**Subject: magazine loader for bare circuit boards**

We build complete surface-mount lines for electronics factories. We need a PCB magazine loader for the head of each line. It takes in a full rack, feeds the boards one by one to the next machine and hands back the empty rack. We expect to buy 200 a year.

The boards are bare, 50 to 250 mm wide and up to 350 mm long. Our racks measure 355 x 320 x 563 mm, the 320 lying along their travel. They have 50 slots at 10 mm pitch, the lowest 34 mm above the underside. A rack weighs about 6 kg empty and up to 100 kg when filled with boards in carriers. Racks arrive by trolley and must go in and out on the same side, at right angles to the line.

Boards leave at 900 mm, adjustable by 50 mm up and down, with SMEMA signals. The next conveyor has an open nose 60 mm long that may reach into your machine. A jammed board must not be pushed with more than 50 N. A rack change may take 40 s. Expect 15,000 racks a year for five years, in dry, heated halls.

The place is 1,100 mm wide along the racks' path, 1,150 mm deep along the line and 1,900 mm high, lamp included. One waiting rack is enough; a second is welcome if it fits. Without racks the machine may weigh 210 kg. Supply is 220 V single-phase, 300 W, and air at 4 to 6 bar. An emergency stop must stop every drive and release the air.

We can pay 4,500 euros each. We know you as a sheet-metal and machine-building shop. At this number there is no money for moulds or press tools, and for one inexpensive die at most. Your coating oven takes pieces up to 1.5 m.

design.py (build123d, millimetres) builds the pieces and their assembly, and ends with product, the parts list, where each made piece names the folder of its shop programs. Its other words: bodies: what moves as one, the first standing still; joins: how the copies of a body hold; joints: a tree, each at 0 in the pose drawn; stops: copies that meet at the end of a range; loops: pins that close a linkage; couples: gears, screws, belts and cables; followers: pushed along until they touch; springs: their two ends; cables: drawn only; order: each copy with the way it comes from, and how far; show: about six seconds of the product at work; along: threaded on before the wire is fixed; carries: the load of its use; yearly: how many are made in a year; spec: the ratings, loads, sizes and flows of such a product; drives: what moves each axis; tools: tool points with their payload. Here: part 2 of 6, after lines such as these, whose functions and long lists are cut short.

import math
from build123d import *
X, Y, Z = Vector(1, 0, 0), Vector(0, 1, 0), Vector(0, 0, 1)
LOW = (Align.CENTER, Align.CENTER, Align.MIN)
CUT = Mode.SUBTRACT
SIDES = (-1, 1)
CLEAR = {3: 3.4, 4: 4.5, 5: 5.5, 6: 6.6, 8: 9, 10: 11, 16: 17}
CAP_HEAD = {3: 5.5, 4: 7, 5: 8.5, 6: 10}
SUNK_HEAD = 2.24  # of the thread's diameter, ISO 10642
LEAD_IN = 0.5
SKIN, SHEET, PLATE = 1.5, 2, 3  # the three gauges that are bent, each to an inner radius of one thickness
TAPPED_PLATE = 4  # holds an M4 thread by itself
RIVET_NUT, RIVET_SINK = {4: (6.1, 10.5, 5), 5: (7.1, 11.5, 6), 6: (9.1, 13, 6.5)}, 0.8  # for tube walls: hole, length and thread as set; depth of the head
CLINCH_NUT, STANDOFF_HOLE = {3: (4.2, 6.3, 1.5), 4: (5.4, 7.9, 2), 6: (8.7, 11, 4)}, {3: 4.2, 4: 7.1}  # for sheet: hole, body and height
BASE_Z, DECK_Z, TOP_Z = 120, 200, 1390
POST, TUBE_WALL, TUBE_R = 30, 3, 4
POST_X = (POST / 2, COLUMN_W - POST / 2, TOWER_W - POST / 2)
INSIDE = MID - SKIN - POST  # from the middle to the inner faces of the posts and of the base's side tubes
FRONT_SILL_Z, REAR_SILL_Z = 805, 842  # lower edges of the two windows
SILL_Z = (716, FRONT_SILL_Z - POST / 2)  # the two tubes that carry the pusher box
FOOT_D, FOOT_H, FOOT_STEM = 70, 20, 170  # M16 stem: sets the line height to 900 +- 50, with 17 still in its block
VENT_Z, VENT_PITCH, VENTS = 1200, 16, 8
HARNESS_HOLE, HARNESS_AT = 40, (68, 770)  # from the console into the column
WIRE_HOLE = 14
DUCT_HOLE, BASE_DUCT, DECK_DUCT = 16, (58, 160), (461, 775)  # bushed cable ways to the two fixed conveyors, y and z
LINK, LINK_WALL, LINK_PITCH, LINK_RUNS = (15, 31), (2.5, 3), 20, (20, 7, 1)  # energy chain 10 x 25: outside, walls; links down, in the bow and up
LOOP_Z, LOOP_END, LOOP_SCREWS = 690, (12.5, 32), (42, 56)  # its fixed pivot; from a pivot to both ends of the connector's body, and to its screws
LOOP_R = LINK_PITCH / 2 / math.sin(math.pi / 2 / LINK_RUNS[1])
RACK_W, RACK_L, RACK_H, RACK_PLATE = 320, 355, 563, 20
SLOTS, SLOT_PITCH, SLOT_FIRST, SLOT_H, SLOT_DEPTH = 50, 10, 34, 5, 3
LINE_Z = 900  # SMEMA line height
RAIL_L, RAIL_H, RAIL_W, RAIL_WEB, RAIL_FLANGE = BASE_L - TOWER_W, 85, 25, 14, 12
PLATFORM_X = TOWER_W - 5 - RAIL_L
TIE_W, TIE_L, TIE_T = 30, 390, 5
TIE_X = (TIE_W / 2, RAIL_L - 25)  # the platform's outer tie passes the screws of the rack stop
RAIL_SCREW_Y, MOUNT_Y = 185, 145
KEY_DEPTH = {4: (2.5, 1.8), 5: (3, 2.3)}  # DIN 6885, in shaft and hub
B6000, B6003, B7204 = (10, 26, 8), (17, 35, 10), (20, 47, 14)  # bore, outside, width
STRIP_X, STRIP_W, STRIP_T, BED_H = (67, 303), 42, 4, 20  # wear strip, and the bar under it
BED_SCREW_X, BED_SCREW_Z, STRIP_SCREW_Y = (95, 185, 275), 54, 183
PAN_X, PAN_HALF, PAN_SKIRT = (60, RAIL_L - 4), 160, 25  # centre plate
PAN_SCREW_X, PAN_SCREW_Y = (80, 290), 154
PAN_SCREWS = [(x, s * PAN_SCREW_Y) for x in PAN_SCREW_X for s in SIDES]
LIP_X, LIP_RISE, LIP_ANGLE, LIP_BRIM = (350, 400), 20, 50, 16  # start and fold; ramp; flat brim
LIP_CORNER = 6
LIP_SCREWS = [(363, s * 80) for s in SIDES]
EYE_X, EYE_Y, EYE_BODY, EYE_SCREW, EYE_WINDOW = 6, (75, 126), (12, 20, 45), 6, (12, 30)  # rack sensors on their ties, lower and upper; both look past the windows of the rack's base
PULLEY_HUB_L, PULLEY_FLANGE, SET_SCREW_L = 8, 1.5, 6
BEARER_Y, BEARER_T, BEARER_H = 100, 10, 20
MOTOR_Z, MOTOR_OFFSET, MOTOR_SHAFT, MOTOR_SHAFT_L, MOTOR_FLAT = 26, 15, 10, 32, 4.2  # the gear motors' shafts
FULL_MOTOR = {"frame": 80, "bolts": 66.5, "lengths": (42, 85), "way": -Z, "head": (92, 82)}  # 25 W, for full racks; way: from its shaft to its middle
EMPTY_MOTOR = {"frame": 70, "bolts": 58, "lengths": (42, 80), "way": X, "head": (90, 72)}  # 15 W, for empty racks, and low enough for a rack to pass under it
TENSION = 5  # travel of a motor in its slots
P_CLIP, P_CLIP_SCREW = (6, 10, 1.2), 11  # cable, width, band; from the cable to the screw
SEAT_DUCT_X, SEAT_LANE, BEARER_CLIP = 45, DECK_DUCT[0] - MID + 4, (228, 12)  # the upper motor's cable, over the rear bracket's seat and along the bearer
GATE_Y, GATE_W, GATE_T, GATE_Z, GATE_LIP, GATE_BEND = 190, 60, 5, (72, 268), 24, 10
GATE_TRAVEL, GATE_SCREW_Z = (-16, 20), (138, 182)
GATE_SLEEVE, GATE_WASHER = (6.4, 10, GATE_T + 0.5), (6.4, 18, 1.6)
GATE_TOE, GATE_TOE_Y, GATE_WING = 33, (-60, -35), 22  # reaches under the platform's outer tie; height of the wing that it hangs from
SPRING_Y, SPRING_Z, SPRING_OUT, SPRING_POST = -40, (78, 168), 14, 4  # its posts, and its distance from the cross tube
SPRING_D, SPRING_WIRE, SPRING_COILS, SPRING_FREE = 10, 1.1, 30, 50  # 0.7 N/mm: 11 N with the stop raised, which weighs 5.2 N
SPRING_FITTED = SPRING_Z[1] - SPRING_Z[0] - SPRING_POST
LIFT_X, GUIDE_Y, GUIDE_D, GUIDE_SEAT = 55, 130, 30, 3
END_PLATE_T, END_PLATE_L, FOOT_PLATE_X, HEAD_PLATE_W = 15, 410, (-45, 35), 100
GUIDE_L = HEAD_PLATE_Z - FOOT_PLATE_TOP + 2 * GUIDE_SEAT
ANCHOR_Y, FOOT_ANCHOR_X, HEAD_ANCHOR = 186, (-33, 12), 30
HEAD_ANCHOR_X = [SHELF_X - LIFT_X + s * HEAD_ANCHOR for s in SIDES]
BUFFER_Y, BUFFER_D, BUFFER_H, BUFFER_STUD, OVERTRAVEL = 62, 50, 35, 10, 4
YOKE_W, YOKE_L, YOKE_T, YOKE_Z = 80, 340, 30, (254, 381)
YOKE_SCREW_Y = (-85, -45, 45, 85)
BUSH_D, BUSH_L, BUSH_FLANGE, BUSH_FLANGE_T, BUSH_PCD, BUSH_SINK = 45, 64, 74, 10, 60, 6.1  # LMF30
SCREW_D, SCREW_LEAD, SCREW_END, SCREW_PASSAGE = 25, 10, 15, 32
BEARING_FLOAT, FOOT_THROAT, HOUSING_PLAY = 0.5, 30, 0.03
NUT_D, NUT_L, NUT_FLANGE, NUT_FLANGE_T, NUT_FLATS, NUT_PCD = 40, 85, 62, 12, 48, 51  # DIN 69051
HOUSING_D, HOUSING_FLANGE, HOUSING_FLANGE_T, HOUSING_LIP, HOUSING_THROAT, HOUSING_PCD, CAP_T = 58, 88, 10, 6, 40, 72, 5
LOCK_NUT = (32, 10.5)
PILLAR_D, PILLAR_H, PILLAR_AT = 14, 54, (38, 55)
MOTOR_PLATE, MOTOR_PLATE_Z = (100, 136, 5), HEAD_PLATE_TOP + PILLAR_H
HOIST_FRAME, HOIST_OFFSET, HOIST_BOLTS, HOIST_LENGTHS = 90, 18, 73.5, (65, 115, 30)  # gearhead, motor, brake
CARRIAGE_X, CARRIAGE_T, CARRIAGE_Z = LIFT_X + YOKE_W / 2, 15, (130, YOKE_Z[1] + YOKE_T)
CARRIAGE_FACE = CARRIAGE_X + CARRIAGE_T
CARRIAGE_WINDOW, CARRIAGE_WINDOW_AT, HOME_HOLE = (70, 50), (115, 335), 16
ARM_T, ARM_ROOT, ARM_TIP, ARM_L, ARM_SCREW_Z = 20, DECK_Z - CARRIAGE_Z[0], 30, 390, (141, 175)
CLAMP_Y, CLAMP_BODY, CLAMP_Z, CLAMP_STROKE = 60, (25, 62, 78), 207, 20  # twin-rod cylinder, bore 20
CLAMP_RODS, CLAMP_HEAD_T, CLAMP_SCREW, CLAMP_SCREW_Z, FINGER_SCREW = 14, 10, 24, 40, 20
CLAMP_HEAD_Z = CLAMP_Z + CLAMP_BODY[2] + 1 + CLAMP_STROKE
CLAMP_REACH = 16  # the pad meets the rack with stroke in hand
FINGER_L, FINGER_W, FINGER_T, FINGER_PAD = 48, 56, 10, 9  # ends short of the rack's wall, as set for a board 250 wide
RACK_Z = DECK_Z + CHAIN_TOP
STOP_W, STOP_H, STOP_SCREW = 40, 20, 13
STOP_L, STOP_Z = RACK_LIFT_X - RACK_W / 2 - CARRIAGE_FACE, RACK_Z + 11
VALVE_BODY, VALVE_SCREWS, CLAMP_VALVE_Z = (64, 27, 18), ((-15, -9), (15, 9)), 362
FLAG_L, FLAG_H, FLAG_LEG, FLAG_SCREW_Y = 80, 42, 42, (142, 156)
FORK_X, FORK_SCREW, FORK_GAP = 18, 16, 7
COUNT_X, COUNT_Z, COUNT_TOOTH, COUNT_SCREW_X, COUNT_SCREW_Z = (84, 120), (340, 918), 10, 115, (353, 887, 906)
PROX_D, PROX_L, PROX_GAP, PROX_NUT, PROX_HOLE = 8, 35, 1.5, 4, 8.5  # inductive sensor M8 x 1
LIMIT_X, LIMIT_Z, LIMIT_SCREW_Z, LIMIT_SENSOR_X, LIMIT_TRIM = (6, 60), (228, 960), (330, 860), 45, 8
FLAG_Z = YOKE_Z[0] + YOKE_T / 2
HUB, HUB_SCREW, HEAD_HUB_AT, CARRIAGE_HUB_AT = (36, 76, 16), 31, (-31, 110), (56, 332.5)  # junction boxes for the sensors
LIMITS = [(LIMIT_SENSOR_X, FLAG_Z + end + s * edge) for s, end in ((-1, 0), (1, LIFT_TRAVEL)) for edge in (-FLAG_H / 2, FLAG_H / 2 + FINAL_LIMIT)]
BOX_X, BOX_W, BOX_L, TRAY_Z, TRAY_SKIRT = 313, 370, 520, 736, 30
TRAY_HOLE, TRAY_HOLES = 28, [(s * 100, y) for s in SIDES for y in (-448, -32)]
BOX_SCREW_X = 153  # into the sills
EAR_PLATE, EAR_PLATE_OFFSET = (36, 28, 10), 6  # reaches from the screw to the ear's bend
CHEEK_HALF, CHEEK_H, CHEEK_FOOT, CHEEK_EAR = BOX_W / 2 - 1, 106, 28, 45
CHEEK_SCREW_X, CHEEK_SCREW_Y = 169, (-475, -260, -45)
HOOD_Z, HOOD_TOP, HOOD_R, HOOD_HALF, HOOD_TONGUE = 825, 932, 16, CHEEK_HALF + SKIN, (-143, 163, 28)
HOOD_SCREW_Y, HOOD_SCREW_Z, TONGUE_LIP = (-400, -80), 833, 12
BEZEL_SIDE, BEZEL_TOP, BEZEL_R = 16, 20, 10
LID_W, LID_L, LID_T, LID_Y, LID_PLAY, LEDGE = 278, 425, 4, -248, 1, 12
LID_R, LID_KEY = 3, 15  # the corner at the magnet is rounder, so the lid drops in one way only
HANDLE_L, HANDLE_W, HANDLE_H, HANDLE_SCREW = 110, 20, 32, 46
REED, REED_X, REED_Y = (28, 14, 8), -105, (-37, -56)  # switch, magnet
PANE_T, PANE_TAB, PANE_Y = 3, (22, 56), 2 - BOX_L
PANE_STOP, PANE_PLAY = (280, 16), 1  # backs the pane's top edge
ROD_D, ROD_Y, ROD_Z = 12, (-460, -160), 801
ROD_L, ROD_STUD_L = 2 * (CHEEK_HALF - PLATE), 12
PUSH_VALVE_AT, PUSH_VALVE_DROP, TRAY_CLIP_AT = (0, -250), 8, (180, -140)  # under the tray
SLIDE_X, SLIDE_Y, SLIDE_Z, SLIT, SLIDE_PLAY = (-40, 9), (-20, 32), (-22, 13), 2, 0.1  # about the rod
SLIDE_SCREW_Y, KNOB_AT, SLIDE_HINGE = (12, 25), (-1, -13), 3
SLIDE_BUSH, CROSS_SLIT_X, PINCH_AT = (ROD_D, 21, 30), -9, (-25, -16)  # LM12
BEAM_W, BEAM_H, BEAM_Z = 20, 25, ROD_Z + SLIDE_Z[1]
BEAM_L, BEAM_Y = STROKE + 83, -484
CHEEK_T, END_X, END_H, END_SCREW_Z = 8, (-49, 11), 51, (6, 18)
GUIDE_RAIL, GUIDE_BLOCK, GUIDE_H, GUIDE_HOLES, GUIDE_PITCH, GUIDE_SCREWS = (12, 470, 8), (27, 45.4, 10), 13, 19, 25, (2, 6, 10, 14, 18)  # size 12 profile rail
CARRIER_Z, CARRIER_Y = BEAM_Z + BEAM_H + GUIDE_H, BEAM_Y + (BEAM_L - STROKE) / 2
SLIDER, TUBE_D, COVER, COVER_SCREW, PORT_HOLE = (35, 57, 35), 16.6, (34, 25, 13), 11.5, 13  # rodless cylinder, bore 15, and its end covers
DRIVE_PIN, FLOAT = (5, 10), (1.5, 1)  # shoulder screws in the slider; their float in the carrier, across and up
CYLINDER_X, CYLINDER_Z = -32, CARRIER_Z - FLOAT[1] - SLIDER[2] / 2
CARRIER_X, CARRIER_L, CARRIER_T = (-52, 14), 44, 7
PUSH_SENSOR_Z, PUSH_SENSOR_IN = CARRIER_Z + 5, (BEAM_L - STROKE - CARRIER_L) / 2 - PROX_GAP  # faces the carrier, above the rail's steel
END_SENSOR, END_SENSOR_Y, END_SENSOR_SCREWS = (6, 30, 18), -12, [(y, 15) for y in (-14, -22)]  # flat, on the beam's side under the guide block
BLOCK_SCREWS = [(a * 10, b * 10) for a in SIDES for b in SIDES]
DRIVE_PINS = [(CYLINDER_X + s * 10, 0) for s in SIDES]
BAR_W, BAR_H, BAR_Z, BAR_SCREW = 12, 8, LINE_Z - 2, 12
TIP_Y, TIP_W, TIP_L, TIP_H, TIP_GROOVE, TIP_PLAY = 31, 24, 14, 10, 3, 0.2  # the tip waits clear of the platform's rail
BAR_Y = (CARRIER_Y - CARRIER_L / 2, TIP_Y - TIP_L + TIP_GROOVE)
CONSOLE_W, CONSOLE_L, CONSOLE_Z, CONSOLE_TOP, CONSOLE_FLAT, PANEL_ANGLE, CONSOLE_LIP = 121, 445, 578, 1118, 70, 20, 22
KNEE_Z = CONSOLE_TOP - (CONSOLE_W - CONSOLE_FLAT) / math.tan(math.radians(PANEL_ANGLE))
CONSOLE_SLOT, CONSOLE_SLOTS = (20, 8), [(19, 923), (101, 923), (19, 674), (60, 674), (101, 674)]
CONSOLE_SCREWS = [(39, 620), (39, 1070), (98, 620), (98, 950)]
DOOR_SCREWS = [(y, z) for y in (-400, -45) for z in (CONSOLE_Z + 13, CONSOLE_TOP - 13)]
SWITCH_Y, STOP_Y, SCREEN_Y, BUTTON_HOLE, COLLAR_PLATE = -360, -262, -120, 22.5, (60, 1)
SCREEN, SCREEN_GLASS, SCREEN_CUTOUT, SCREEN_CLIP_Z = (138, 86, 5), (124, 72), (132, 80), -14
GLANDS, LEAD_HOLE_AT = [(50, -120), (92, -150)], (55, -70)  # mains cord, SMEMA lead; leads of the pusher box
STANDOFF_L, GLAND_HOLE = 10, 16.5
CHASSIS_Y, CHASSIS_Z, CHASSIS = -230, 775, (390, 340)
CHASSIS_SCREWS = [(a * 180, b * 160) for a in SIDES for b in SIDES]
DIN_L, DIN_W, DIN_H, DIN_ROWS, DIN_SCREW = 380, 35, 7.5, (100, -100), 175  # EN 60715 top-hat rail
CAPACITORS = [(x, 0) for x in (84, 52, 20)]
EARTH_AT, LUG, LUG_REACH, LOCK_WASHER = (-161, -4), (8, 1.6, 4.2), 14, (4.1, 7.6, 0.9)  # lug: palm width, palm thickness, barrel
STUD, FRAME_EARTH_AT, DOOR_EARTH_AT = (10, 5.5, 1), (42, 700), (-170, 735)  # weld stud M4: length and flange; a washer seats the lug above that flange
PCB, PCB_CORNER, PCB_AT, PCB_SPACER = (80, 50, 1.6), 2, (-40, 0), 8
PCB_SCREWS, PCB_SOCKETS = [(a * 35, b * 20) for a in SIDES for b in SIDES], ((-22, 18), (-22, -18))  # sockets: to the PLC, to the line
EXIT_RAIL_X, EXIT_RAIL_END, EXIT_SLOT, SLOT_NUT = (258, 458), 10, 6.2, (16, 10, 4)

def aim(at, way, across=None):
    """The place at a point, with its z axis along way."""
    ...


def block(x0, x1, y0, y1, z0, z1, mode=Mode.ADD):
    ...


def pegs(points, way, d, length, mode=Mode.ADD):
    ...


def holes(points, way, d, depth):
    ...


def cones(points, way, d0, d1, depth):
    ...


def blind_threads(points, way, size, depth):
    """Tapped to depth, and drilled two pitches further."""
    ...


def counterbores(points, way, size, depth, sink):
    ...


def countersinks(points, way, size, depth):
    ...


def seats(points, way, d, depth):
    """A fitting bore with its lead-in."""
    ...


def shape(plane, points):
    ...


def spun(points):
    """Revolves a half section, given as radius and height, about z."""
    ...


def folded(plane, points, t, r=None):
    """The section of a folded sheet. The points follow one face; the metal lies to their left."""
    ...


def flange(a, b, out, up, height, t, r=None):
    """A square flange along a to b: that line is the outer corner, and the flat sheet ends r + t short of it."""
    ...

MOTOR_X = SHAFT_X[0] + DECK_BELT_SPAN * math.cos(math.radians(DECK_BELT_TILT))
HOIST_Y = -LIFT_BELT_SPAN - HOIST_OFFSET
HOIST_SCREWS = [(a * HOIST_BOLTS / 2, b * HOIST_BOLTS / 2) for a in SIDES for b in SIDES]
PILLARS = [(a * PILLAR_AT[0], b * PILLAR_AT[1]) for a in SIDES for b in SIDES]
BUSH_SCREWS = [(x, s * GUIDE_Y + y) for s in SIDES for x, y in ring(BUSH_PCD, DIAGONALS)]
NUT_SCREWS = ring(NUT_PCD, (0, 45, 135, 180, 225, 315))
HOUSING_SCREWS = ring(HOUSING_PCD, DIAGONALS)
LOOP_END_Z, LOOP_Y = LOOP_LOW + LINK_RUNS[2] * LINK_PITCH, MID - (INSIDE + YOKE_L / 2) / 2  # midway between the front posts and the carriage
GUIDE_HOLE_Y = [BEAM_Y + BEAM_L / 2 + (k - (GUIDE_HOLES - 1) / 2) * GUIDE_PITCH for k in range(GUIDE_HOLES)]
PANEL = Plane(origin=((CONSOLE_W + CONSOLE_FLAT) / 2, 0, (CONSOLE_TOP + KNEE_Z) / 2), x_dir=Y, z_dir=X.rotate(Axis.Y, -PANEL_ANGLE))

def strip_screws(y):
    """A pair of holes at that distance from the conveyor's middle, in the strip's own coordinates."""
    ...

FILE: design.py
def make_wear_strip():
    middle = sum(STRIP_X) / 2
    with BuildPart() as strip:
        block(STRIP_X[0] - middle, STRIP_X[1] - middle, 0, STRIP_W, -STRIP_T, 0)
        holes(strip_screws(PAN_SCREW_Y), -Z, CLEAR[4], STRIP_T)
        countersinks(strip_screws(STRIP_SCREW_Y), -Z, 4, STRIP_T)
    return strip.part


def motor_middle(motor):
    return MOTOR_X + MOTOR_OFFSET * motor["way"].X, MOTOR_Z + MOTOR_OFFSET * motor["way"].Z


def motor_screws(motor, middle=(MOTOR_OFFSET, 0)):
    return [(middle[0] + a * motor["bolts"] / 2, middle[1] + b * motor["bolts"] / 2) for a in SIDES for b in SIDES]


def motor_bearer(motor):
    with BuildPart() as bearer:
        with BuildSketch() as outline:
            with Locations((0, TIE_T)):
                Rectangle(RAIL_L, BEARER_H, align=(Align.MIN, Align.MIN))
            with Locations(motor_middle(motor)):
                Rectangle(*motor["head"])
            fillet(outline.vertices().filter_by_position(Axis.X, 1, RAIL_L - 1), 7)
            with Locations((MOTOR_X, MOTOR_Z)):
                SlotCenterToCenter(TENSION, 26, mode=CUT)
            with Locations(*motor_screws(motor, motor_middle(motor))):
                SlotCenterToCenter(TENSION, CLEAR[5], mode=CUT)
        extrude(amount=BEARER_T)
        blind_threads([(x, TIE_T, BEARER_T / 2) for x in TIE_X], Y, 5, 13)
    return bearer.part


def make_motor_bearer():
    return motor_bearer(FULL_MOTOR)


def make_upper_motor_bearer():
    with BuildPart() as bearer:
        add(motor_bearer(EMPTY_MOTOR))
        holes([(*BEARER_CLIP, 0)], Z, 4, BEARER_T)
    return bearer.part


def make_centre_plate():
    with BuildPart() as plate:
        section = [(PAN_X[1], SKIN - PAN_SKIRT), (PAN_X[1], SKIN), (PAN_X[0], SKIN)]
        extrude(folded(Plane.XZ, section, SKIN), amount=PAN_HALF, both=True)
        holes([(x, y, 0) for x, y in PAN_SCREWS + LIP_SCREWS], Z, CLEAR[4], SKIN)
        with BuildSketch():
            with Locations((TIE_X[1] + EYE_X, EYE_Y[1])):
                RectangleRounded(*EYE_WINDOW, 2)
        extrude(amount=SKIN, mode=CUT)
    return plate.part


def make_end_lip():
    """Stops the empty rack at the end of the upper conveyor."""
    tip = Vector(LIP_X[1], 0) + Vector(LIP_RISE, 0).rotate(Axis.Z, LIP_ANGLE)
    with BuildPart() as lip:
        extrude(folded(Plane.XZ, [(LIP_X[0], 0), (LIP_X[1], 0), (tip.X, tip.Y), (tip.X + LIP_BRIM, tip.Y)], SKIN), amount=PAN_HALF, both=True)
        fillet(lip.edges().filter_by(lambda edge: abs(edge.length - SKIN) < 0.01).sort_by(Axis.X)[-2:], LIP_CORNER)
        holes([(x, y, 0) for x, y in LIP_SCREWS], Z, CLEAR[4], SKIN)
        with BuildSketch():
            with Locations((TIE_X[1] + EYE_X, EYE_Y[1])):
                RectangleRounded(*EYE_WINDOW, 2)
        extrude(amount=SKIN, mode=CUT)
    return lip.part


def make_rack_stop():
    """Springs up in front of a waiting rack when the platform leaves. Its back lies on x = 0, and z is the height above the floor."""
    half, edge, toe = GATE_W / 2, GATE_BEND + GATE_T, DECK_Z - GATE_T
    low, high = GATE_SCREW_Z[0] - GATE_TRAVEL[1], GATE_SCREW_Z[1] - GATE_TRAVEL[0]
    with BuildPart() as stop:
        block(-GATE_T, 0, -half, half, GATE_Z[0], GATE_Z[1] - edge)
        flange((-GATE_T, -half, GATE_Z[1]), (-GATE_T, half, GATE_Z[1]), Z, X, GATE_LIP, GATE_T, GATE_BEND)
        block(-GATE_T, 0, GATE_TOE_Y[0], -half, toe + edge, toe + edge + GATE_WING)
        flange(*[(0, y, toe) for y in GATE_TOE_Y], -Z, -X, GATE_TOE, GATE_T, GATE_BEND)
        block(-GATE_T, 0, SPRING_Y - 8, -half, GATE_Z[0], 2 * SPRING_Z[0] - GATE_Z[0])
        holes([(0, SPRING_Y, SPRING_Z[0])], -X, SPRING_POST, GATE_T)
        with BuildSketch(Plane.YZ):
            with Locations((0, (low + high) / 2)):
                SlotOverall(high - low + GATE_SLEEVE[1], GATE_SLEEVE[1] + 0.4, rotation=90)
        extrude(amount=-GATE_T, mode=CUT)
    return stop.part


def make_stop_spring():  # an extension spring with hooks, between its two posts
    return make_sleeve(SPRING_D - 2 * SPRING_WIRE, SPRING_D, SPRING_FITTED)


# ================================================================ lift
def make_foot_plate():
    top = END_PLATE_T
    with BuildPart() as plate:
        block(*FOOT_PLATE_X, -END_PLATE_L / 2, END_PLATE_L / 2, 0, top)
        seats([(0, s * GUIDE_Y, top) for s in SIDES], -Z, GUIDE_D, GUIDE_SEAT)
        countersinks([(0, s * GUIDE_Y, 0) for s in SIDES], Z, 10, top)
        seats([(0, 0, top)], -Z, B6003[1], B6003[2] + BEARING_FLOAT)  # the floating bearing has room to move with the screw
        holes([(0, 0, 0)], Z, FOOT_THROAT, top)
        holes([(0, s * BUFFER_Y, 0) for s in SIDES], Z, BUFFER_STUD, top)
        holes([(x, s * ANCHOR_Y, 0) for x in FOOT_ANCHOR_X for s in SIDES], Z, CLEAR[6], top)
    return plate.part


def make_head_plate():
    top = END_PLATE_T
    with BuildPart() as plate:
        Box(HEAD_PLATE_W, END_PLATE_L, top, align=LOW)
        seats([(0, s * GUIDE_Y, 0) for s in SIDES], Z, GUIDE_D, GUIDE_SEAT)
        countersinks([(0, s * GUIDE_Y, top) for s in SIDES], -Z, 10, top)
        seats([(0, 0, top)], -Z, HOUSING_D, top)
        holes([(x, y, 0) for x, y in HOUSING_SCREWS + [(x, HOIST_Y + y) for x, y in PILLARS]], Z, 6, top)
        holes([(0, s * BUFFER_Y, 0) for s in SIDES], Z, BUFFER_STUD, top)
        holes([(HEAD_HUB_AT[0], HEAD_HUB_AT[1] + s * HUB_SCREW, 0) for s in SIDES], Z, 4, top)
        holes([(x, s * ANCHOR_Y, 0) for x in HEAD_ANCHOR_X for s in SIDES], Z, CLEAR[6], top)
    return plate.part


def round_bar(d, length, thread, depth):
    """Tapped at both ends."""
    with BuildPart() as bar:
        Cylinder(d / 2, length, align=LOW)
        chamfer(bar.edges().filter_by(GeomType.CIRCLE), LEAD_IN)
        blind_threads([(0, 0, 0)], Z, thread, depth)
        blind_threads([(0, 0, length)], -Z, thread, depth)
    return bar.part


def make_guide_shaft():
    return round_bar(GUIDE_D, GUIDE_L, 10, 22)


def make_bearing_housing():
    """Seats the two angular contact bearings that the screw hangs from; z = 0 is its top."""
    seat, bottom = -2 * B7204[2], -2 * B7204[2] - HOUSING_LIP
    with BuildPart() as housing:
        pegs([(0, 0, 0)], -Z, HOUSING_FLANGE, HOUSING_FLANGE_T)
        pegs([(0, 0, 0)], -Z, HOUSING_D - HOUSING_PLAY, -bottom)
        chamfer(housing.edges().filter_by(GeomType.CIRCLE).sort_by(Axis.Z)[0], LEAD_IN)
        holes([(0, 0, 0)], -Z, HOUSING_THROAT, -bottom)
        seats([(0, 0, 0)], -Z, B7204[1], -seat)
        holes([(x, y, 0) for x, y in HOUSING_SCREWS], -Z, CLEAR[6], HOUSING_FLANGE_T)
    return housing.part


def make_bearing_cap():
    with BuildPart() as cap:
        with BuildSketch():
            Circle(HOUSING_FLANGE / 2)
            Circle(HOUSING_THROAT / 2, mode=CUT)
            with Locations(*HOUSING_SCREWS):
                Circle(CLEAR[6] / 2, mode=CUT)
        extrude(amount=CAP_T)
    return cap.part


def make_pillar():
    with BuildPart() as pillar:
        Cylinder(PILLAR_D / 2, PILLAR_H, align=LOW)
        chamfer(pillar.edges().filter_by(GeomType.CIRCLE), LEAD_IN)
        holes([(0, 0, 0)], Z, CLEAR[6], PILLAR_H)
    return pillar.part


def make_motor_plate():
    with BuildPart() as plate:
        with BuildSketch():
            RectangleRounded(*MOTOR_PLATE[:2], 6)
            with Locations((0, HOIST_OFFSET)):
                Circle(23, mode=CUT)  # lets the pulley through
            with Locations(*HOIST_SCREWS):
                Circle(CLEAR[6] / 2, mode=CUT)
            with Locations(*PILLARS):
                SlotCenterToCenter(TENSION, CLEAR[6], rotation=90, mode=CUT)
        extrude(amount=MOTOR_PLATE[2])
    return plate.part


def yoke():
    """Holds two ball bushes, with their flanges on its upper face."""
    with BuildPart() as bar:
        Box(YOKE_W, YOKE_L, YOKE_T, align=LOW)
        seats([(0, s * GUIDE_Y, YOKE_T) for s in SIDES], -Z, BUSH_D, YOKE_T)
        blind_threads([(x, y, YOKE_T) for x, y in BUSH_SCREWS], -Z, 6, 14)
        blind_threads([(YOKE_W / 2, y, YOKE_T / 2) for y in YOKE_SCREW_Y], -X, 8, 23)
    return bar.part


def make_lower_yoke():
    with BuildPart() as bar:
        add(yoke())
        seats([(0, 0, YOKE_T)], -Z, NUT_D, YOKE_T)
        cones([(0, 0, 0)], Z, NUT_D + 2 * LEAD_IN, NUT_D, LEAD_IN)
        blind_threads([(x, y, 0) for x, y in NUT_SCREWS], Z, 6, 15)
        blind_threads([(-YOKE_W / 2, y, YOKE_T / 2) for y in FLAG_SCREW_Y], X, 4, 8.5)
    return bar.part


def make_upper_yoke():
    with BuildPart() as bar:
        add(yoke())
        holes([(0, 0, 0)], Z, SCREW_PASSAGE, YOKE_T)
    return bar.part


def make_carriage_plate():
    """Of steel, for the arms' moment bends it. x is across the plate and y is the height above the floor; the face z = CARRIAGE_T looks toward the rack."""
    face = CARRIAGE_T
    with BuildPart() as plate:
        with BuildSketch():
            with Locations((0, sum(CARRIAGE_Z) / 2)):
                RectangleRounded(YOKE_L, CARRIAGE_Z[1] - CARRIAGE_Z[0], 5)
            with Locations(*[(s * CARRIAGE_WINDOW_AT[0], CARRIAGE_WINDOW_AT[1]) for s in SIDES]):
                RectangleRounded(*CARRIAGE_WINDOW, 10, mode=CUT)
            with Locations((0, STOP_Z + 5)):
                Circle(HOME_HOLE / 2, mode=CUT)  # lead of the rack sensor
        extrude(amount=face)
        countersinks([(y, z + YOKE_T / 2, face) for y in YOKE_SCREW_Y for z in YOKE_Z], -Z, 8, face)
        countersinks([(s * MOUNT_Y, z, 0) for s in SIDES for z in ARM_SCREW_Z], Z, 8, face)
        holes([(s * CLAMP_Y + k * CLAMP_SCREW, CLAMP_Z + CLAMP_SCREW_Z, 0) for s in SIDES for k in SIDES], Z, 4, face)
        holes([(s * STOP_SCREW, STOP_Z, 0) for s in SIDES], Z, 5, face)
        holes([(x, CLAMP_VALVE_Z + y, 0) for x, y in VALVE_SCREWS], Z, 3, face)
        holes([(-CARRIAGE_HUB_AT[0], CARRIAGE_HUB_AT[1] + s * HUB_SCREW, 0) for s in SIDES], Z, 4, face)
        blind_threads([(-YOKE_L / 2, LOOP_END_Z + z, face / 2) for z in LOOP_SCREWS], X, 4, 10.5)
    return plate.part


def make_arm():
    """x runs out from the carriage plate, y = 0 is the top edge."""
    with BuildPart() as arm:
        extrude(shape(Plane.XY, [(0, 0), (0, -ARM_ROOT), (50, -ARM_ROOT), (ARM_L, -ARM_TIP), (ARM_L, 0)]), amount=ARM_T, dir=Z)
        blind_threads([(0, z - DECK_Z, ARM_T / 2) for z in ARM_SCREW_Z], X, 8, 23)
        blind_threads([(PLATFORM_X + x - CARRIAGE_FACE, 0, ARM_T / 2) for x in TIE_X], -Y, 6, 13)
    return arm.part


def make_clamp_finger():
    drop = CLAMP_HEAD_Z + CLAMP_HEAD_T - CLAMP_REACH - RACK_Z - RACK_PLATE
    with BuildPart() as finger:
        block(1, FINGER_L, -FINGER_W / 2, FINGER_W / 2, 0, FINGER_T)
        block(FINGER_L - FINGER_PAD, FINGER_L, -FINGER_W / 2, FINGER_W / 2, -drop, 0)
        holes([(CLAMP_BODY[0] / 2, s * FINGER_SCREW, 0) for s in SIDES], Z, CLEAR[5], FINGER_T)
    return finger.part


def make_back_stop():
    with BuildPart() as stop:
        Box(STOP_W, STOP_H, STOP_L, align=LOW)
        counterbores([(s * STOP_SCREW, 0, STOP_L) for s in SIDES], -Z, 5, STOP_L, 10)
        holes([(0, 0, 0)], Z, PROX_D, STOP_L)
    return stop.part


def make_flag():
    """Wraps the lower yoke's corner, carries the count sensor and trips the limit sensors."""
    left, end = -YOKE_W / 2 - PLATE, YOKE_L / 2 + 2 * PLATE
    with BuildPart() as flag:
        extrude(folded(Plane.XY, [(left + FLAG_L, end), (left, end), (left, end - FLAG_LEG)], PLATE), amount=FLAG_H / 2, both=True)
        holes([(left, y, 0) for y in FLAG_SCREW_Y], X, CLEAR[4], PLATE)
        holes([(FORK_X, end, s * FORK_SCREW) for s in SIDES], -Y, 3, PLATE)
    return flag.part


def make_count_bar():
    """One notch for each slot of the rack: its lower edge slows the lift to a creep, its upper edge stops it. The screws sit in slots, to trim the line height."""
    first = FLAG_Z + LINE_Z - RACK_Z - SLOT_FIRST - SLOT_PITCH / 4
    with BuildPart() as bar:
        with BuildSketch():
            with Locations((sum(COUNT_X) / 2, sum(COUNT_Z) / 2)):
                RectangleRounded(COUNT_X[1] - COUNT_X[0], COUNT_Z[1] - COUNT_Z[0], 2)
            with Locations(*[(COUNT_X[0], first - k * SLOT_PITCH) for k in range(SLOTS)]):
                Rectangle(2 * COUNT_TOOTH, SLOT_PITCH / 2, mode=CUT)
            with Locations(*[(COUNT_SCREW_X, z) for z in COUNT_SCREW_Z]):
                SlotCenterToCenter(6, CLEAR[4], rotation=90, mode=CUT)
        extrude(amount=SHEET)
    return bar.part


def make_limit_rail():
    """Each sensor is set in a slot of its own, so that the platform stops level with both conveyors. It stands off the post, for a spanner."""
    with BuildPart() as rail:
        with BuildSketch():
            with Locations((sum(LIMIT_X) / 2, sum(LIMIT_Z) / 2)):
                RectangleRounded(LIMIT_X[1] - LIMIT_X[0], LIMIT_Z[1] - LIMIT_Z[0], 3)
            with Locations(*[(POST_X[0], z) for z in LIMIT_SCREW_Z]):
                Circle(CLEAR[5] / 2, mode=CUT)
            with Locations(*LIMITS):
                SlotCenterToCenter(LIMIT_TRIM, PROX_HOLE, rotation=90, mode=CUT)
        extrude(amount=TAPPED_PLATE)
    return rail.part


# ================================================================ pusher box
def make_tray():
    half, edge = BOX_W / 2, 2 * SHEET
    with BuildPart() as tray:
        block(edge - half, half - edge, edge - BOX_L, -edge, -SHEET, 0)
        for s in SIDES:
            flange((s * half, edge + 1 - BOX_L, 0), (s * half, -edge - 1, 0), X * s, -Z, TRAY_SKIRT, SHEET)
        for y, out in ((-BOX_L, -Y), (0, Y)):
            flange((edge + 1 - half, y, 0), (half - edge - 1, y, 0), out, -Z, TRAY_SKIRT, SHEET)
        holes([(x, y, 0) for x, y in TRAY_HOLES], -Z, TRAY_HOLE, SHEET)
        holes([(s * CHEEK_SCREW_X, y, 0) for s in SIDES for y in CHEEK_SCREW_Y], -Z, CLEAR[5], SHEET)
        holes([(s * BOX_SCREW_X, 0, SILL_Z[0] - TRAY_Z) for s in SIDES], -Y, CLEAR[6], SHEET)
        holes([(PUSH_VALVE_AT[0] + x, PUSH_VALVE_AT[1] - y, 0) for x, y in VALVE_SCREWS], -Z, STANDOFF_HOLE[3], SHEET)
    return tray.part


def cheek(rod_hole, hood_hole):
    """Side wall of the box: holds the rods' ends and hangs the box on the tower."""
    edge, front = 2 * PLATE, PANE_Y
    with BuildPart() as side:
        block(CHEEK_HALF - PLATE, CHEEK_HALF, front, -edge, edge, CHEEK_H)
        flange((CHEEK_HALF, front, 0), (CHEEK_HALF, -edge - 1, 0), -Z, -X, CHEEK_FOOT, PLATE)
        flange((CHEEK_HALF, 0, edge + 1), (CHEEK_HALF, 0, FRONT_SILL_Z - TRAY_Z), Y, -X, CHEEK_EAR, PLATE)
        holes([(CHEEK_SCREW_X, y, 0) for y in CHEEK_SCREW_Y], Z, CLEAR[5], PLATE)
        holes([(BOX_SCREW_X, 0, SILL_Z[1] - TRAY_Z)], -Y, CLEAR[6], PLATE)
        holes([(CHEEK_HALF, y, ROD_Z - TRAY_Z) for y in ROD_Y], -X, rod_hole, PLATE)
        holes([(CHEEK_HALF, y, HOOD_SCREW_Z - TRAY_Z) for y in HOOD_SCREW_Y], -X, hood_hole, PLATE)
    return side.part


def make_right_cheek():
    return cheek(CLEAR[6], CLINCH_NUT[4][0])


def make_left_cheek():
    """The console covers its outside: the rods screw onto flush studs, and the hood's screws go in from within."""
    return mirror(cheek(6, CLEAR[4]), Plane.YZ, mode=Mode.PRIVATE)


def make_ear_plate():  # keeps a cheek's ear from bending when someone leans on the box; its origin is the screw
    with BuildPart() as plate:
        with Locations((EAR_PLATE_OFFSET, 0)):
            Box(*EAR_PLATE, align=LOW)
        holes([(0, 0, 0)], Z, CLEAR[6], EAR_PLATE[2])
    return plate.part


def lid_outline(play):
    with BuildSketch(mode=Mode.PRIVATE) as outline:
        Rectangle(LID_W + 2 * play, LID_L + 2 * play)
        corners = outline.vertices().sort_by_distance((REED_X, LID_L / 2))
        fillet(corners[1:], LID_R)
        fillet(outline.vertices().sort_by_distance(corners[0].center())[0], LID_KEY + play)
    return outline.sketch


def make_hood():
    drop = HOOD_Z - HOOD_TOP
    with BuildPart() as hood:
        section = [(HOOD_HALF, drop), (HOOD_HALF, 0), (-HOOD_HALF, 0), (-HOOD_HALF, drop)]
        extrude(folded(Plane.XZ, section, SKIN, HOOD_R - SKIN), amount=BOX_L - SKIN, dir=-Y)
        block(*HOOD_TONGUE[:2], 0, HOOD_TONGUE[2] - 2 * SKIN, -SKIN, 0)
        flange(*[(x, HOOD_TONGUE[2], 0) for x in HOOD_TONGUE[:2]], Y, -Z, TONGUE_LIP, SKIN)
        with BuildSketch():
            with Locations((0, LID_Y)):
                add(lid_outline(LID_PLAY))
        extrude(amount=-SKIN, mode=CUT)
        for s, hole in zip(SIDES, (CLINCH_NUT[4][0], CLEAR[4])):
            holes([(s * HOOD_HALF, y, HOOD_SCREW_Z - HOOD_TOP) for y in HOOD_SCREW_Y], X * -s, hole, SKIN)
    return hood.part


def make_hood_front():
    height = HOOD_TOP - HOOD_Z
    with BuildPart() as front:
        with BuildSketch(Plane.XZ):
            RectangleRounded(2 * HOOD_HALF, 2 * height, HOOD_R)
            RectangleRounded(2 * (HOOD_HALF - BEZEL_SIDE), 2 * (height - BEZEL_TOP), BEZEL_R, mode=CUT)
            Rectangle(2 * HOOD_HALF, height, align=(Align.CENTER, Align.MAX), mode=CUT)
        extrude(amount=SKIN)
    return front.part


def make_lid_ledge():
    half, front = PANE_STOP[0] / 2, PANE_Y + PANE_T + PANE_PLAY - LID_Y
    with BuildPart() as ledge:
        with BuildSketch():
            RectangleRounded(LID_W + 2 * (LID_PLAY + LEDGE + 4), LID_L + 2 * (LID_PLAY + LEDGE + 4), 5)
            RectangleRounded(LID_W - 2 * LEDGE, LID_L - 2 * LEDGE, 3, mode=CUT)
        extrude(amount=SKIN)
        block(-half, half, front + 2 * SKIN, -LID_L / 2, 0, SKIN)
        flange((-half, front, SKIN), (half, front, SKIN), -Y, -Z, PANE_STOP[1], SKIN)
    return ledge.part


def make_lid():
    with BuildPart() as lid:
        with BuildSketch():
            add(lid_outline(0))
            with Locations(*[(0, s * HANDLE_SCREW) for s in SIDES]):
                Circle(CLEAR[5] / 2, mode=CUT)
        extrude(amount=LID_T)
    return lid.part


def make_end_guard():
    """Clear pane with two tabs bent back under the cheeks' front screws; its origin is the outer corner of that bend."""
    half, height = CHEEK_HALF - PLATE - 1, HOOD_TOP - 5 - TRAY_Z - PLATE
    with BuildPart() as guard:
        with BuildSketch(Plane.XZ) as pane:
            with Locations((0, 2 * PANE_T)):
                Rectangle(2 * half, height - 2 * PANE_T, align=(Align.CENTER, Align.MIN))
            fillet(pane.vertices().group_by(Axis.Y)[-1], BEZEL_R + 2)
        extrude(amount=-PANE_T)
        for s in SIDES:
            flange((s * (half - PLATE), 0, 0), (s * (half - PLATE - PANE_TAB[0]), 0, 0), -Z, Y, PANE_TAB[1], PANE_T)
        holes([(s * CHEEK_SCREW_X, CHEEK_SCREW_Y[0] - PANE_Y, 0) for s in SIDES], Z, CLEAR[5], PANE_T)
    return guard.part


def make_cross_rod():
    return round_bar(ROD_D, ROD_L, 6, 15)


# ================================================================ pusher
def make_slide_block():
    """Slit through its bore to a thin hinge, and across into two jaws. One holds the ball bush that the pusher rolls on.
    The other is its brake: 220 N at the knob take up the play, the rest grips the rod. The origin lies on the rod's axis."""
    with BuildPart() as slide:
        block(*SLIDE_X, *SLIDE_Y, *SLIDE_Z)
        seats([(SLIDE_X[1], 0, 0)], -X, ROD_D + SLIDE_PLAY, SLIDE_X[1] - SLIDE_X[0])
        seats([(SLIDE_X[0], 0, 0)], X, *SLIDE_BUSH[1:])
        block(*SLIDE_X, -SLIT / 2, SLIT / 2, SLIDE_Z[0], SLIDE_Z[1] - SLIDE_HINGE, CUT)
        block(CROSS_SLIT_X - SLIT / 2, CROSS_SLIT_X + SLIT / 2, SLIDE_Y[0], SLIT / 2, *SLIDE_Z, CUT)
        for (x, z), size, depth in ((KNOB_AT, 6, 18), (PINCH_AT, 4, 12)):
            holes([(x, SLIDE_Y[0], z)], Y, CLEAR[size], -SLIDE_Y[0])
            blind_threads([(x, 0, z)], Y, size, depth)
        blind_threads([(0, y, SLIDE_Z[1]) for y in SLIDE_SCREW_Y], -Z, 4, 11.5)
    return slide.part


def make_pusher_beam():
    with BuildPart() as beam:
        block(-BEAM_W / 2, BEAM_W / 2, BEAM_Y, BEAM_Y + BEAM_L, 0, BEAM_H)
        counterbores([(0, rod + y, BEAM_H) for rod in ROD_Y for y in SLIDE_SCREW_Y], -Z, 4, BEAM_H, 10)
        blind_threads([(0, GUIDE_HOLE_Y[k], BEAM_H) for k in GUIDE_SCREWS], -Z, 3, 8)
        blind_threads([(0, BEAM_Y, z) for z in END_SCREW_Z], Y, 4, 11.5)
        blind_threads([(0, BEAM_Y + BEAM_L, z) for z in END_SCREW_Z], -Y, 4, 11.5)
        blind_threads([(BEAM_W / 2, y, z) for y, z in END_SENSOR_SCREWS], -X, 3, 8)
    return beam.part


def make_cylinder_plate():
    """One at each end of the beam; y is the height above the beam's underside."""
    with BuildPart() as plate:
        block(*END_X, 0, END_H, 0, CHEEK_T)
        holes([(CYLINDER_X, CYLINDER_Z - BEAM_Z, 0)], Z, PORT_HOLE, CHEEK_T)
        holes([(0, z, 0) for z in END_SCREW_Z] + [(CYLINDER_X + s * COVER_SCREW, CYLINDER_Z - BEAM_Z, 0) for s in SIDES], Z, CLEAR[4], CHEEK_T)
        holes([(0, PUSH_SENSOR_Z - BEAM_Z, 0)], Z, PROX_HOLE, CHEEK_T)
    return plate.part


def make_pusher_carrier():
    """Rides on the guide block and lifts the bar to line height. The cylinder's slider drives it by two pins in slots, and floats sideways and up."""
    with BuildPart() as carrier:
        block(*CARRIER_X, -CARRIER_L / 2, CARRIER_L / 2, 0, CARRIER_T)
        block(-BAR_W / 2, BAR_W / 2, -CARRIER_L / 2, CARRIER_L / 2, 0, BAR_Z - CARRIER_Z)
        holes([(x, y, 0) for x, y in BLOCK_SCREWS], Z, CLEAR[3], CARRIER_T)
        with BuildSketch():
            with Locations(*DRIVE_PINS):
                SlotCenterToCenter(2 * FLOAT[0], DRIVE_PIN[0] + 0.2)
        extrude(amount=CARRIER_T, mode=CUT)
        blind_threads([(0, s * BAR_SCREW, BAR_Z - CARRIER_Z) for s in SIDES], -Z, 4, 10)
    return carrier.part


def make_push_bar():
    with BuildPart() as bar:
        block(-BAR_W / 2, BAR_W / 2, *BAR_Y, 0, BAR_H)
        holes([(0, CARRIER_Y + s * BAR_SCREW, 0) for s in SIDES], Z, CLEAR[4], BAR_H)
        blind_threads([(0, BAR_Y[1], BAR_H / 2)], -Y, 3, 9)
    return bar.part


def make_pusher_tip():  # z runs back from the face that meets the board
    with BuildPart() as tip:
        Box(TIP_W, TIP_H, TIP_L, align=LOW)
        block(-(BAR_W + TIP_PLAY) / 2, (BAR_W + TIP_PLAY) / 2, -TIP_H / 2, TIP_H / 2, TIP_L - TIP_GROOVE, TIP_L, CUT)
        counterbores([(0, 0, 0)], Z, 3, TIP_L, 6)
    return tip.part


# ================================================================ console
def console_outline():
    return [(0, CONSOLE_Z), (CONSOLE_W, CONSOLE_Z), (CONSOLE_W, KNEE_Z), (CONSOLE_FLAT, CONSOLE_TOP), (0, CONSOLE_TOP)]

def make_console_shell():
    lips = [(SKIN, CONSOLE_Z + CONSOLE_LIP), (SKIN, CONSOLE_Z)], [(SKIN, CONSOLE_TOP), (SKIN, CONSOLE_TOP - CONSOLE_LIP)]
    with BuildPart() as shell:
        extrude(folded(Plane.XZ.offset(PLATE), lips[0] + console_outline()[1:4] + lips[1], SKIN), amount=CONSOLE_L - SKIN - PLATE, dir=-Y)
        with BuildSketch(PANEL):
            with Locations((SWITCH_Y, 0), (STOP_Y, 0)):
                Circle(BUTTON_HOLE / 2)
            with Locations((SCREEN_Y, 0)):
                RectangleRounded(*SCREEN_CUTOUT, 1)
        extrude(amount=-SKIN, mode=CUT)
        holes([(x, y, CONSOLE_Z) for x, y in GLANDS], Z, GLAND_HOLE, SKIN)
        holes([(*LEAD_HOLE_AT, CONSOLE_Z)], Z, WIRE_HOLE, SKIN)
        holes([(SKIN, y, z) for y, z in DOOR_SCREWS], X, CLINCH_NUT[4][0], SKIN)
        holes([(CONSOLE_W, CHASSIS_Y - x, CHASSIS_Z + y) for x, y in CHASSIS_SCREWS], -X, STANDOFF_HOLE[4], SKIN)
    return shell.part


def console_end(t):
    with BuildPart() as end:
        extrude(shape(Plane.XZ, console_outline()), amount=t, dir=-Y)
        fillet(end.edges().filter_by(Axis.Y), 2 * SKIN)
    return end.part


def make_console_front():
    with BuildPart() as end:
        add(console_end(SKIN))
        with BuildSketch(Plane.XZ):
            with Locations(*CONSOLE_SLOTS):
                SlotOverall(*CONSOLE_SLOT)
        extrude(amount=SKIN, mode=CUT)
    return end.part


def make_console_back():  # the console hangs by it
    with BuildPart() as end:
        add(console_end(PLATE))
        holes([(x, 0, z) for x, z in CONSOLE_SCREWS], -Y, CLEAR[6], PLATE)
        holes([(HARNESS_AT[0], 0, HARNESS_AT[1])], -Y, HARNESS_HOLE, PLATE)
    return end.part


def make_console_door():
    with BuildPart() as door:
        with BuildSketch(Plane.YZ):
            with Locations(((SKIN - PLATE - CONSOLE_L) / 2, (CONSOLE_Z + CONSOLE_TOP) / 2)):
                RectangleRounded(CONSOLE_L - SKIN - PLATE - 2, CONSOLE_TOP - CONSOLE_Z - 2, 3)
                with Locations(*[(y, s * 180 + k * VENT_PITCH) for y in (-100, 0, 100) for s in SIDES for k in (-1, 0, 1)]):
                    SlotOverall(70, 4, mode=CUT)
            with Locations(*DOOR_SCREWS):
                Circle(CLEAR[4] / 2, mode=CUT)
        extrude(amount=SKIN)
    return door.part


def make_electrical_plate():
    with BuildPart() as plate:
        with BuildSketch():
            RectangleRounded(*CHASSIS, 4)
            with Locations(*CHASSIS_SCREWS):
                Circle(CLEAR[4] / 2, mode=CUT)
            with Locations(*[(s * DIN_SCREW, y) for s in SIDES for y in DIN_ROWS], *[(x, y + 24) for x, y in CAPACITORS], EARTH_AT):
                Circle(4 / 2, mode=CUT)
            with Locations(*[(PCB_AT[0] + x, PCB_AT[1] + y) for x, y in PCB_SCREWS]):
                Circle(3 / 2, mode=CUT)
        extrude(amount=TAPPED_PLATE)
    return plate.part


def make_interface_board():  # isolates the SMEMA signals
    with BuildPart() as board:
        with BuildSketch():
            RectangleRounded(*PCB[:2], PCB_CORNER)
            with Locations(*PCB_SCREWS):
                Circle(3.2 / 2, mode=CUT)
        extrude(amount=PCB[2])
    return board.part


# ================================================================ bought: fasteners and bearings
def socket(top, size, depth):
    with BuildSketch(Plane.XY.offset(top), mode=Mode.PRIVATE) as hexagon:
        RegularPolygon(size / 2, 6, major_radius=False)
    extrude(hexagon.sketch, amount=-depth, mode=CUT)


def shank(d, length):
    return [(0, -length), (0.4 * d, -length), (d / 2, 0.1 * d - length)]


def make_cap_screw(d, length):  # ISO 4762
    head = CAP_HEAD[d] / 2
    with BuildPart() as screw:
        spun(shank(d, length) + [(d / 2, 0), (head, 0), (head, 0.9 * d), (0.9 * head, d), (0, d)])
        socket(d, 0.8 * d, 0.55 * d)
    return screw.part


def make_button_screw(d, length):  # ISO 7380
    head, high = {3: 5.7, 4: 7.6, 5: 9.5, 6: 10.5}[d] / 2, 0.55 * d
    with BuildPart() as screw:
        spun(shank(d, length) + [(d / 2, 0), (head, 0), (head, 0.15 * high), (0.85 * head, 0.55 * high), (0.45 * head, high), (0, high)])
        socket(high, 0.6 * d, 0.35 * d)
    return screw.part


def make_sunk_screw(d, length):  # ISO 10642
    with BuildPart() as screw:
        spun(shank(d, length) + [(d / 2, (1 - SUNK_HEAD) * d / 2), (SUNK_HEAD * d / 2, 0), (0, 0)])
        socket(0, 0.6 * d, 0.35 * d)
    return screw.part


def make_set_screw():  # ISO 4026 M5
    with BuildPart() as screw:
        spun(shank(5, SET_SCREW_L) + [(2.5, 0), (0, 0)])
        socket(0, 2.5, 2.3)
    return screw.part


def make_drive_pin():  # shoulder screw with an M4 thread
    r, length = DRIVE_PIN[0] / 2, DRIVE_PIN[1]
    with BuildPart() as pin:
        spun(shank(4, 7) + [(2, 0), (r, 0), (r, length), (4.5, length), (4.5, length + 4), (0, length + 4)])
        socket(length + 4, 3, 2)
    return pin.part


def make_rod_stud():  # self-clinching, M6; its head is flush with z = 0
    with BuildPart() as stud:
        spun([(0, 0), (3, 0), (3, ROD_STUD_L - 0.6), (2.4, ROD_STUD_L), (0, ROD_STUD_L)])
    return stud.part


def make_spring_post(reach, thread):
    """The spring's hook lies on its neck, that far out, between the hexagon and the head."""
    r, head = SPRING_POST / 2, reach + SPRING_D / 2 + 0.5
    with BuildPart() as post:
        spun(shank(SPRING_POST, thread) + [(r, head), (r + 1.5, head), (r + 1.5, head + 2), (0, head + 2)])
        hexagon(7, 0, 3)
    return post.part


def make_slot_nut():
    """Its shoulders lie on z = 0, and its nose stands in the slot."""
    with BuildPart() as nut:
        Box(*SLOT_NUT, align=(Align.CENTER, Align.CENTER, Align.MAX))
        with BuildSketch():
            SlotOverall(SLOT_NUT[0], EXIT_SLOT - 0.4)
        extrude(amount=2)
        holes([(0, 0, 2)], -Z, 5, SLOT_NUT[2] + 2)
    return nut.part


def hexagon(flats, z0, z1):
    with BuildSketch(Plane.XY.offset(z0), mode=Mode.PRIVATE) as section:
        RegularPolygon(flats / 2, 6, major_radius=False)
    extrude(section.sketch, amount=z1 - z0)


def make_nut(d, flats, height):
    with BuildPart() as nut:
        hexagon(flats, 0, height)
        holes([(0, 0, 0)], Z, d, height)
    return nut.part


def make_sleeve(bore, outside, length):
    with BuildPart() as sleeve:
        spun([(bore / 2, 0), (outside / 2, 0), (outside / 2, length), (bore / 2, length)])
    return sleeve.part


def make_inner_ring(bore, outside, width):
    return make_sleeve(bore, bore + 0.32 * (outside - bore), width)


def make_outer_ring(bore, outside, width):
    return make_sleeve(bore + 0.32 * (outside - bore) + 0.1, outside, width)


def make_clinch_nut(size):
    hole, body, height = CLINCH_NUT[size]
    with BuildPart() as nut:
        spun([(size / 2, -0.9), (hole / 2, -0.9), (hole / 2, 0), (body / 2, 0), (body / 2, height), (size / 2, height)])
    return nut.part


def make_rivet_nut(size):
    """As set: its head is flush at z = 0, and its neck has folded to a collar behind the tube's wall."""
    hole, length, thread = RIVET_NUT[size]
    r, neck = hole / 2, size / 2 + 0.4
    collar = [(r, -TUBE_WALL), (1.3 * r, -TUBE_WALL), (1.3 * r, -TUBE_WALL - 1.2), (r, -TUBE_WALL - 1.2)]
    with BuildPart() as nut:
        spun([(neck, 0), (r + RIVET_SINK, 0), (r, -RIVET_SINK), *collar, (r, 0.4 - length), (r - 0.4, -length), (size / 2, -length), (size / 2, thread - length), (neck, thread - length)])
    return nut.part


def make_earth_stud():  # ISO 13918 PT, M4
    length, flange_d, flange_t = STUD
    with BuildPart() as stud:
        spun([(0, 0), (flange_d / 2, 0), (flange_d / 2, flange_t), (2, flange_t), (2, length - 0.4), (1.6, length), (0, length)])
    return stud.part


def make_key(d, width, length):  # DIN 6885 A, lying in its shaft
    with BuildPart() as key:
        with BuildSketch(Plane.YZ.offset(d / 2 - KEY_DEPTH[width][0])):
            SlotOverall(length, width, rotation=90)
        extrude(amount=width)
    return key.part


def make_circlip():  # DIN 471, 17 x 1
    with BuildPart() as clip:
        add(make_sleeve(16.2, 21, 1))
        block(0, 11, -1, 1, 0, 1, CUT)
    return clip.part


def make_lock_nut():  # M20 x 1, with a nylon ring
    with BuildPart() as nut:
        spun([(10, 0), (14, 0), (LOCK_NUT[0] / 2, 2), (LOCK_NUT[0] / 2, LOCK_NUT[1]), (10, LOCK_NUT[1])])
        with PolarLocations(LOCK_NUT[0] / 2, 4):
            Box(4, 4, LOCK_NUT[1], align=LOW, mode=CUT)
    return nut.part


def make_foot():
    with BuildPart() as foot:
        r = FOOT_D / 2
        spun([(0, 0), (r - 2, 0), (r, 2), (r, FOOT_H - 4), (r - 4, FOOT_H), (16, FOOT_H + 1), (10, FOOT_H + 10), (8, FOOT_H + 12), (8, FOOT_H + FOOT_STEM - 1), (7, FOOT_H + FOOT_STEM), (0, FOOT_H + FOOT_STEM)])
        hexagon(18, FOOT_H + 8, FOOT_H + 18)
    return foot.part


def make_buffer():
    with BuildPart() as buffer:
        spun(shank(BUFFER_STUD, 12) + [(BUFFER_STUD / 2, 0), (BUFFER_D / 2, 0), (BUFFER_D / 2, BUFFER_H - 3), (BUFFER_D / 2 - 3, BUFFER_H), (0, BUFFER_H)])
    return buffer.part


def make_grommet(hole, panel):
    """Its flange lies outside, on z = 0; the lip snaps in behind the panel."""
    with BuildPart() as grommet:
        r = hole / 2
        spun([(r - 2, -2), (r + 1.5, -2), (r + 2.5, -1), (r + 2.5, 0), (r, 0), (r, panel), (r + 0.7, panel), (r - 0.5, panel + 2.5), (r - 2, panel + 2.5)])
    return grommet.part


def make_cable_bushing(grip):
    """Its flange lies outside, on z = 0; six fingers snap in behind the wall."""
    with BuildPart() as bushing:
        r = DUCT_HOLE / 2
        spun([(r - 1.3, -1.5), (r + 2, -1.5), (r + 2, 0), (r - 0.2, 0), (r - 0.2, grip), (r + 0.4, grip), (r - 0.6, grip + 3), (r - 1.3, grip + 3)])
        with PolarLocations(0, 3, angular_range=180):
            Box(2 * r + 2, 2, grip + 3, align=LOW, mode=CUT)
    return bushing.part


def loop_pivots():
    """The energy chain's pivots, from the fixed one down, round the bow and up; x is toward the carriage and y is up."""
    down, bow, up = LINK_RUNS
    centre = Vector(LOOP_R, -down * LINK_PITCH)
    return [Y * -k * LINK_PITCH for k in range(down)] + [centre - (X * LOOP_R).rotate(Axis.Z, 180 * k / bow) for k in range(bow)] + [centre + Vector(LOOP_R, k * LINK_PITCH) for k in range(up + 1)]


def energy_link(inside, outside):
    with BuildPart() as link:
        with BuildSketch(Plane.XY.offset(inside), Plane.XY.offset(-outside)):
            SlotCenterToCenter(LINK_PITCH, LINK[0])
        extrude(amount=outside - inside)
        for s in SIDES:
            block(-2, 2, s * (LINK[0] / 2 - LINK_WALL[0]), s * LINK[0] / 2, -outside, outside)  # cross bars
    return link.part


def chain_connector(side, tongue):
    """Stands over its pivot. It grips the cables, and is screwed on by an ear on that side."""
    h, w, face = LINK[0] / 2, LINK[1] / 2, (INSIDE - YOKE_L / 2) / 2
    with BuildPart() as end:
        block(-h, h, *LOOP_END, -w, w)
        block(LINK_WALL[0] - h, h - LINK_WALL[0], *LOOP_END, LINK_WALL[1] - w, w - LINK_WALL[1], CUT)
        for s in SIDES:
            block(-4.5, 4.5, -5, LOOP_END[0], s * tongue[0], s * tongue[1])
        block(-h, h, LOOP_END[0], LOOP_SCREWS[1] + 7, side * w, side * face)
        holes([(0, y, side * w) for y in LOOP_SCREWS], Z * side, CLEAR[4], face - w)
    return end.part


def make_energy_chain():
    """With its fixed connector."""
    w, pivots = LINK[1] / 2, loop_pivots()
    inside, lap = w - LINK_WALL[1], w - LINK_WALL[1] / 2
    places = [aim((p + q) / 2, Z, q - p) for p, q in zip(pivots, pivots[1:])]
    inner, outer, end = energy_link(inside, lap + 0.1), energy_link(lap, w), chain_connector(1, (lap, w))
    with BuildPart() as chain:
        add(end)
        with Locations(*places[::2]):
            add(inner)
        with Locations(*places[1::2]):
            add(outer)
    return chain.part


def make_energy_chain_end():
    return chain_connector(-1, (LINK[1] / 2 - LINK_WALL[1], (LINK[1] - LINK_WALL[1]) / 2 - 0.1))


def make_p_clip():
    """The cable runs along y, over the origin; the screw lies toward +x."""
    d, w, t = P_CLIP
    with BuildPart() as clip:
        block(0, P_CLIP_SCREW + w / 2, -w / 2, w / 2, 0, 2 * t)
        pegs([(0, -w / 2, d / 2 + t)], Y, d + 2 * t, w)
        holes([(0, -w / 2, d / 2 + t)], Y, d, w)
        holes([(P_CLIP_SCREW, 0, 0)], Z, CLEAR[4], 2 * t)
    return clip.part


def make_hole_plug():
    with BuildPart() as plug:
        r = WIRE_HOLE / 2
        spun([(0, -1), (r + 0.8, -1), (r + 0.8, 0), (r, 0), (r, SKIN), (r + 0.5, SKIN), (r - 1, SKIN + 3), (0, SKIN + 3)])
    return plug.part


def make_blanking_cap():
    with BuildPart() as cap:
        r = CLEAR[16] / 2
        spun([(0, 0.6), (r + 1.5, 0.4), (r + 1.5, 0), (r - 0.2, 0), (r - 0.2, -TUBE_WALL), (r + 0.4, -TUBE_WALL), (r - 0.6, -TUBE_WALL - 3), (r - 1.2, -TUBE_WALL - 3), (r - 1.2, -0.6), (0, -0.6)])
        with Locations((0, 0, -TUBE_WALL - 3)), PolarLocations(0, 3, angular_range=180):
            Box(2 * r + 2, 2, TUBE_WALL + 2.4, align=LOW, mode=CUT)  # slits that leave six spring fingers
    return cap.part


def make_gland():  # M16 x 1.5
    with BuildPart() as gland:
        spun([(0, -8), (8, -8), (8, 0), (7.6, 0), (7.6, 5.5), (10.6, 5.5), (10.6, 19), (7.6, 25), (0, 25)])
        hexagon(19, 0, 3.5)
        holes([(0, 0, -8)], Z, 8, 33)
    return gland.part
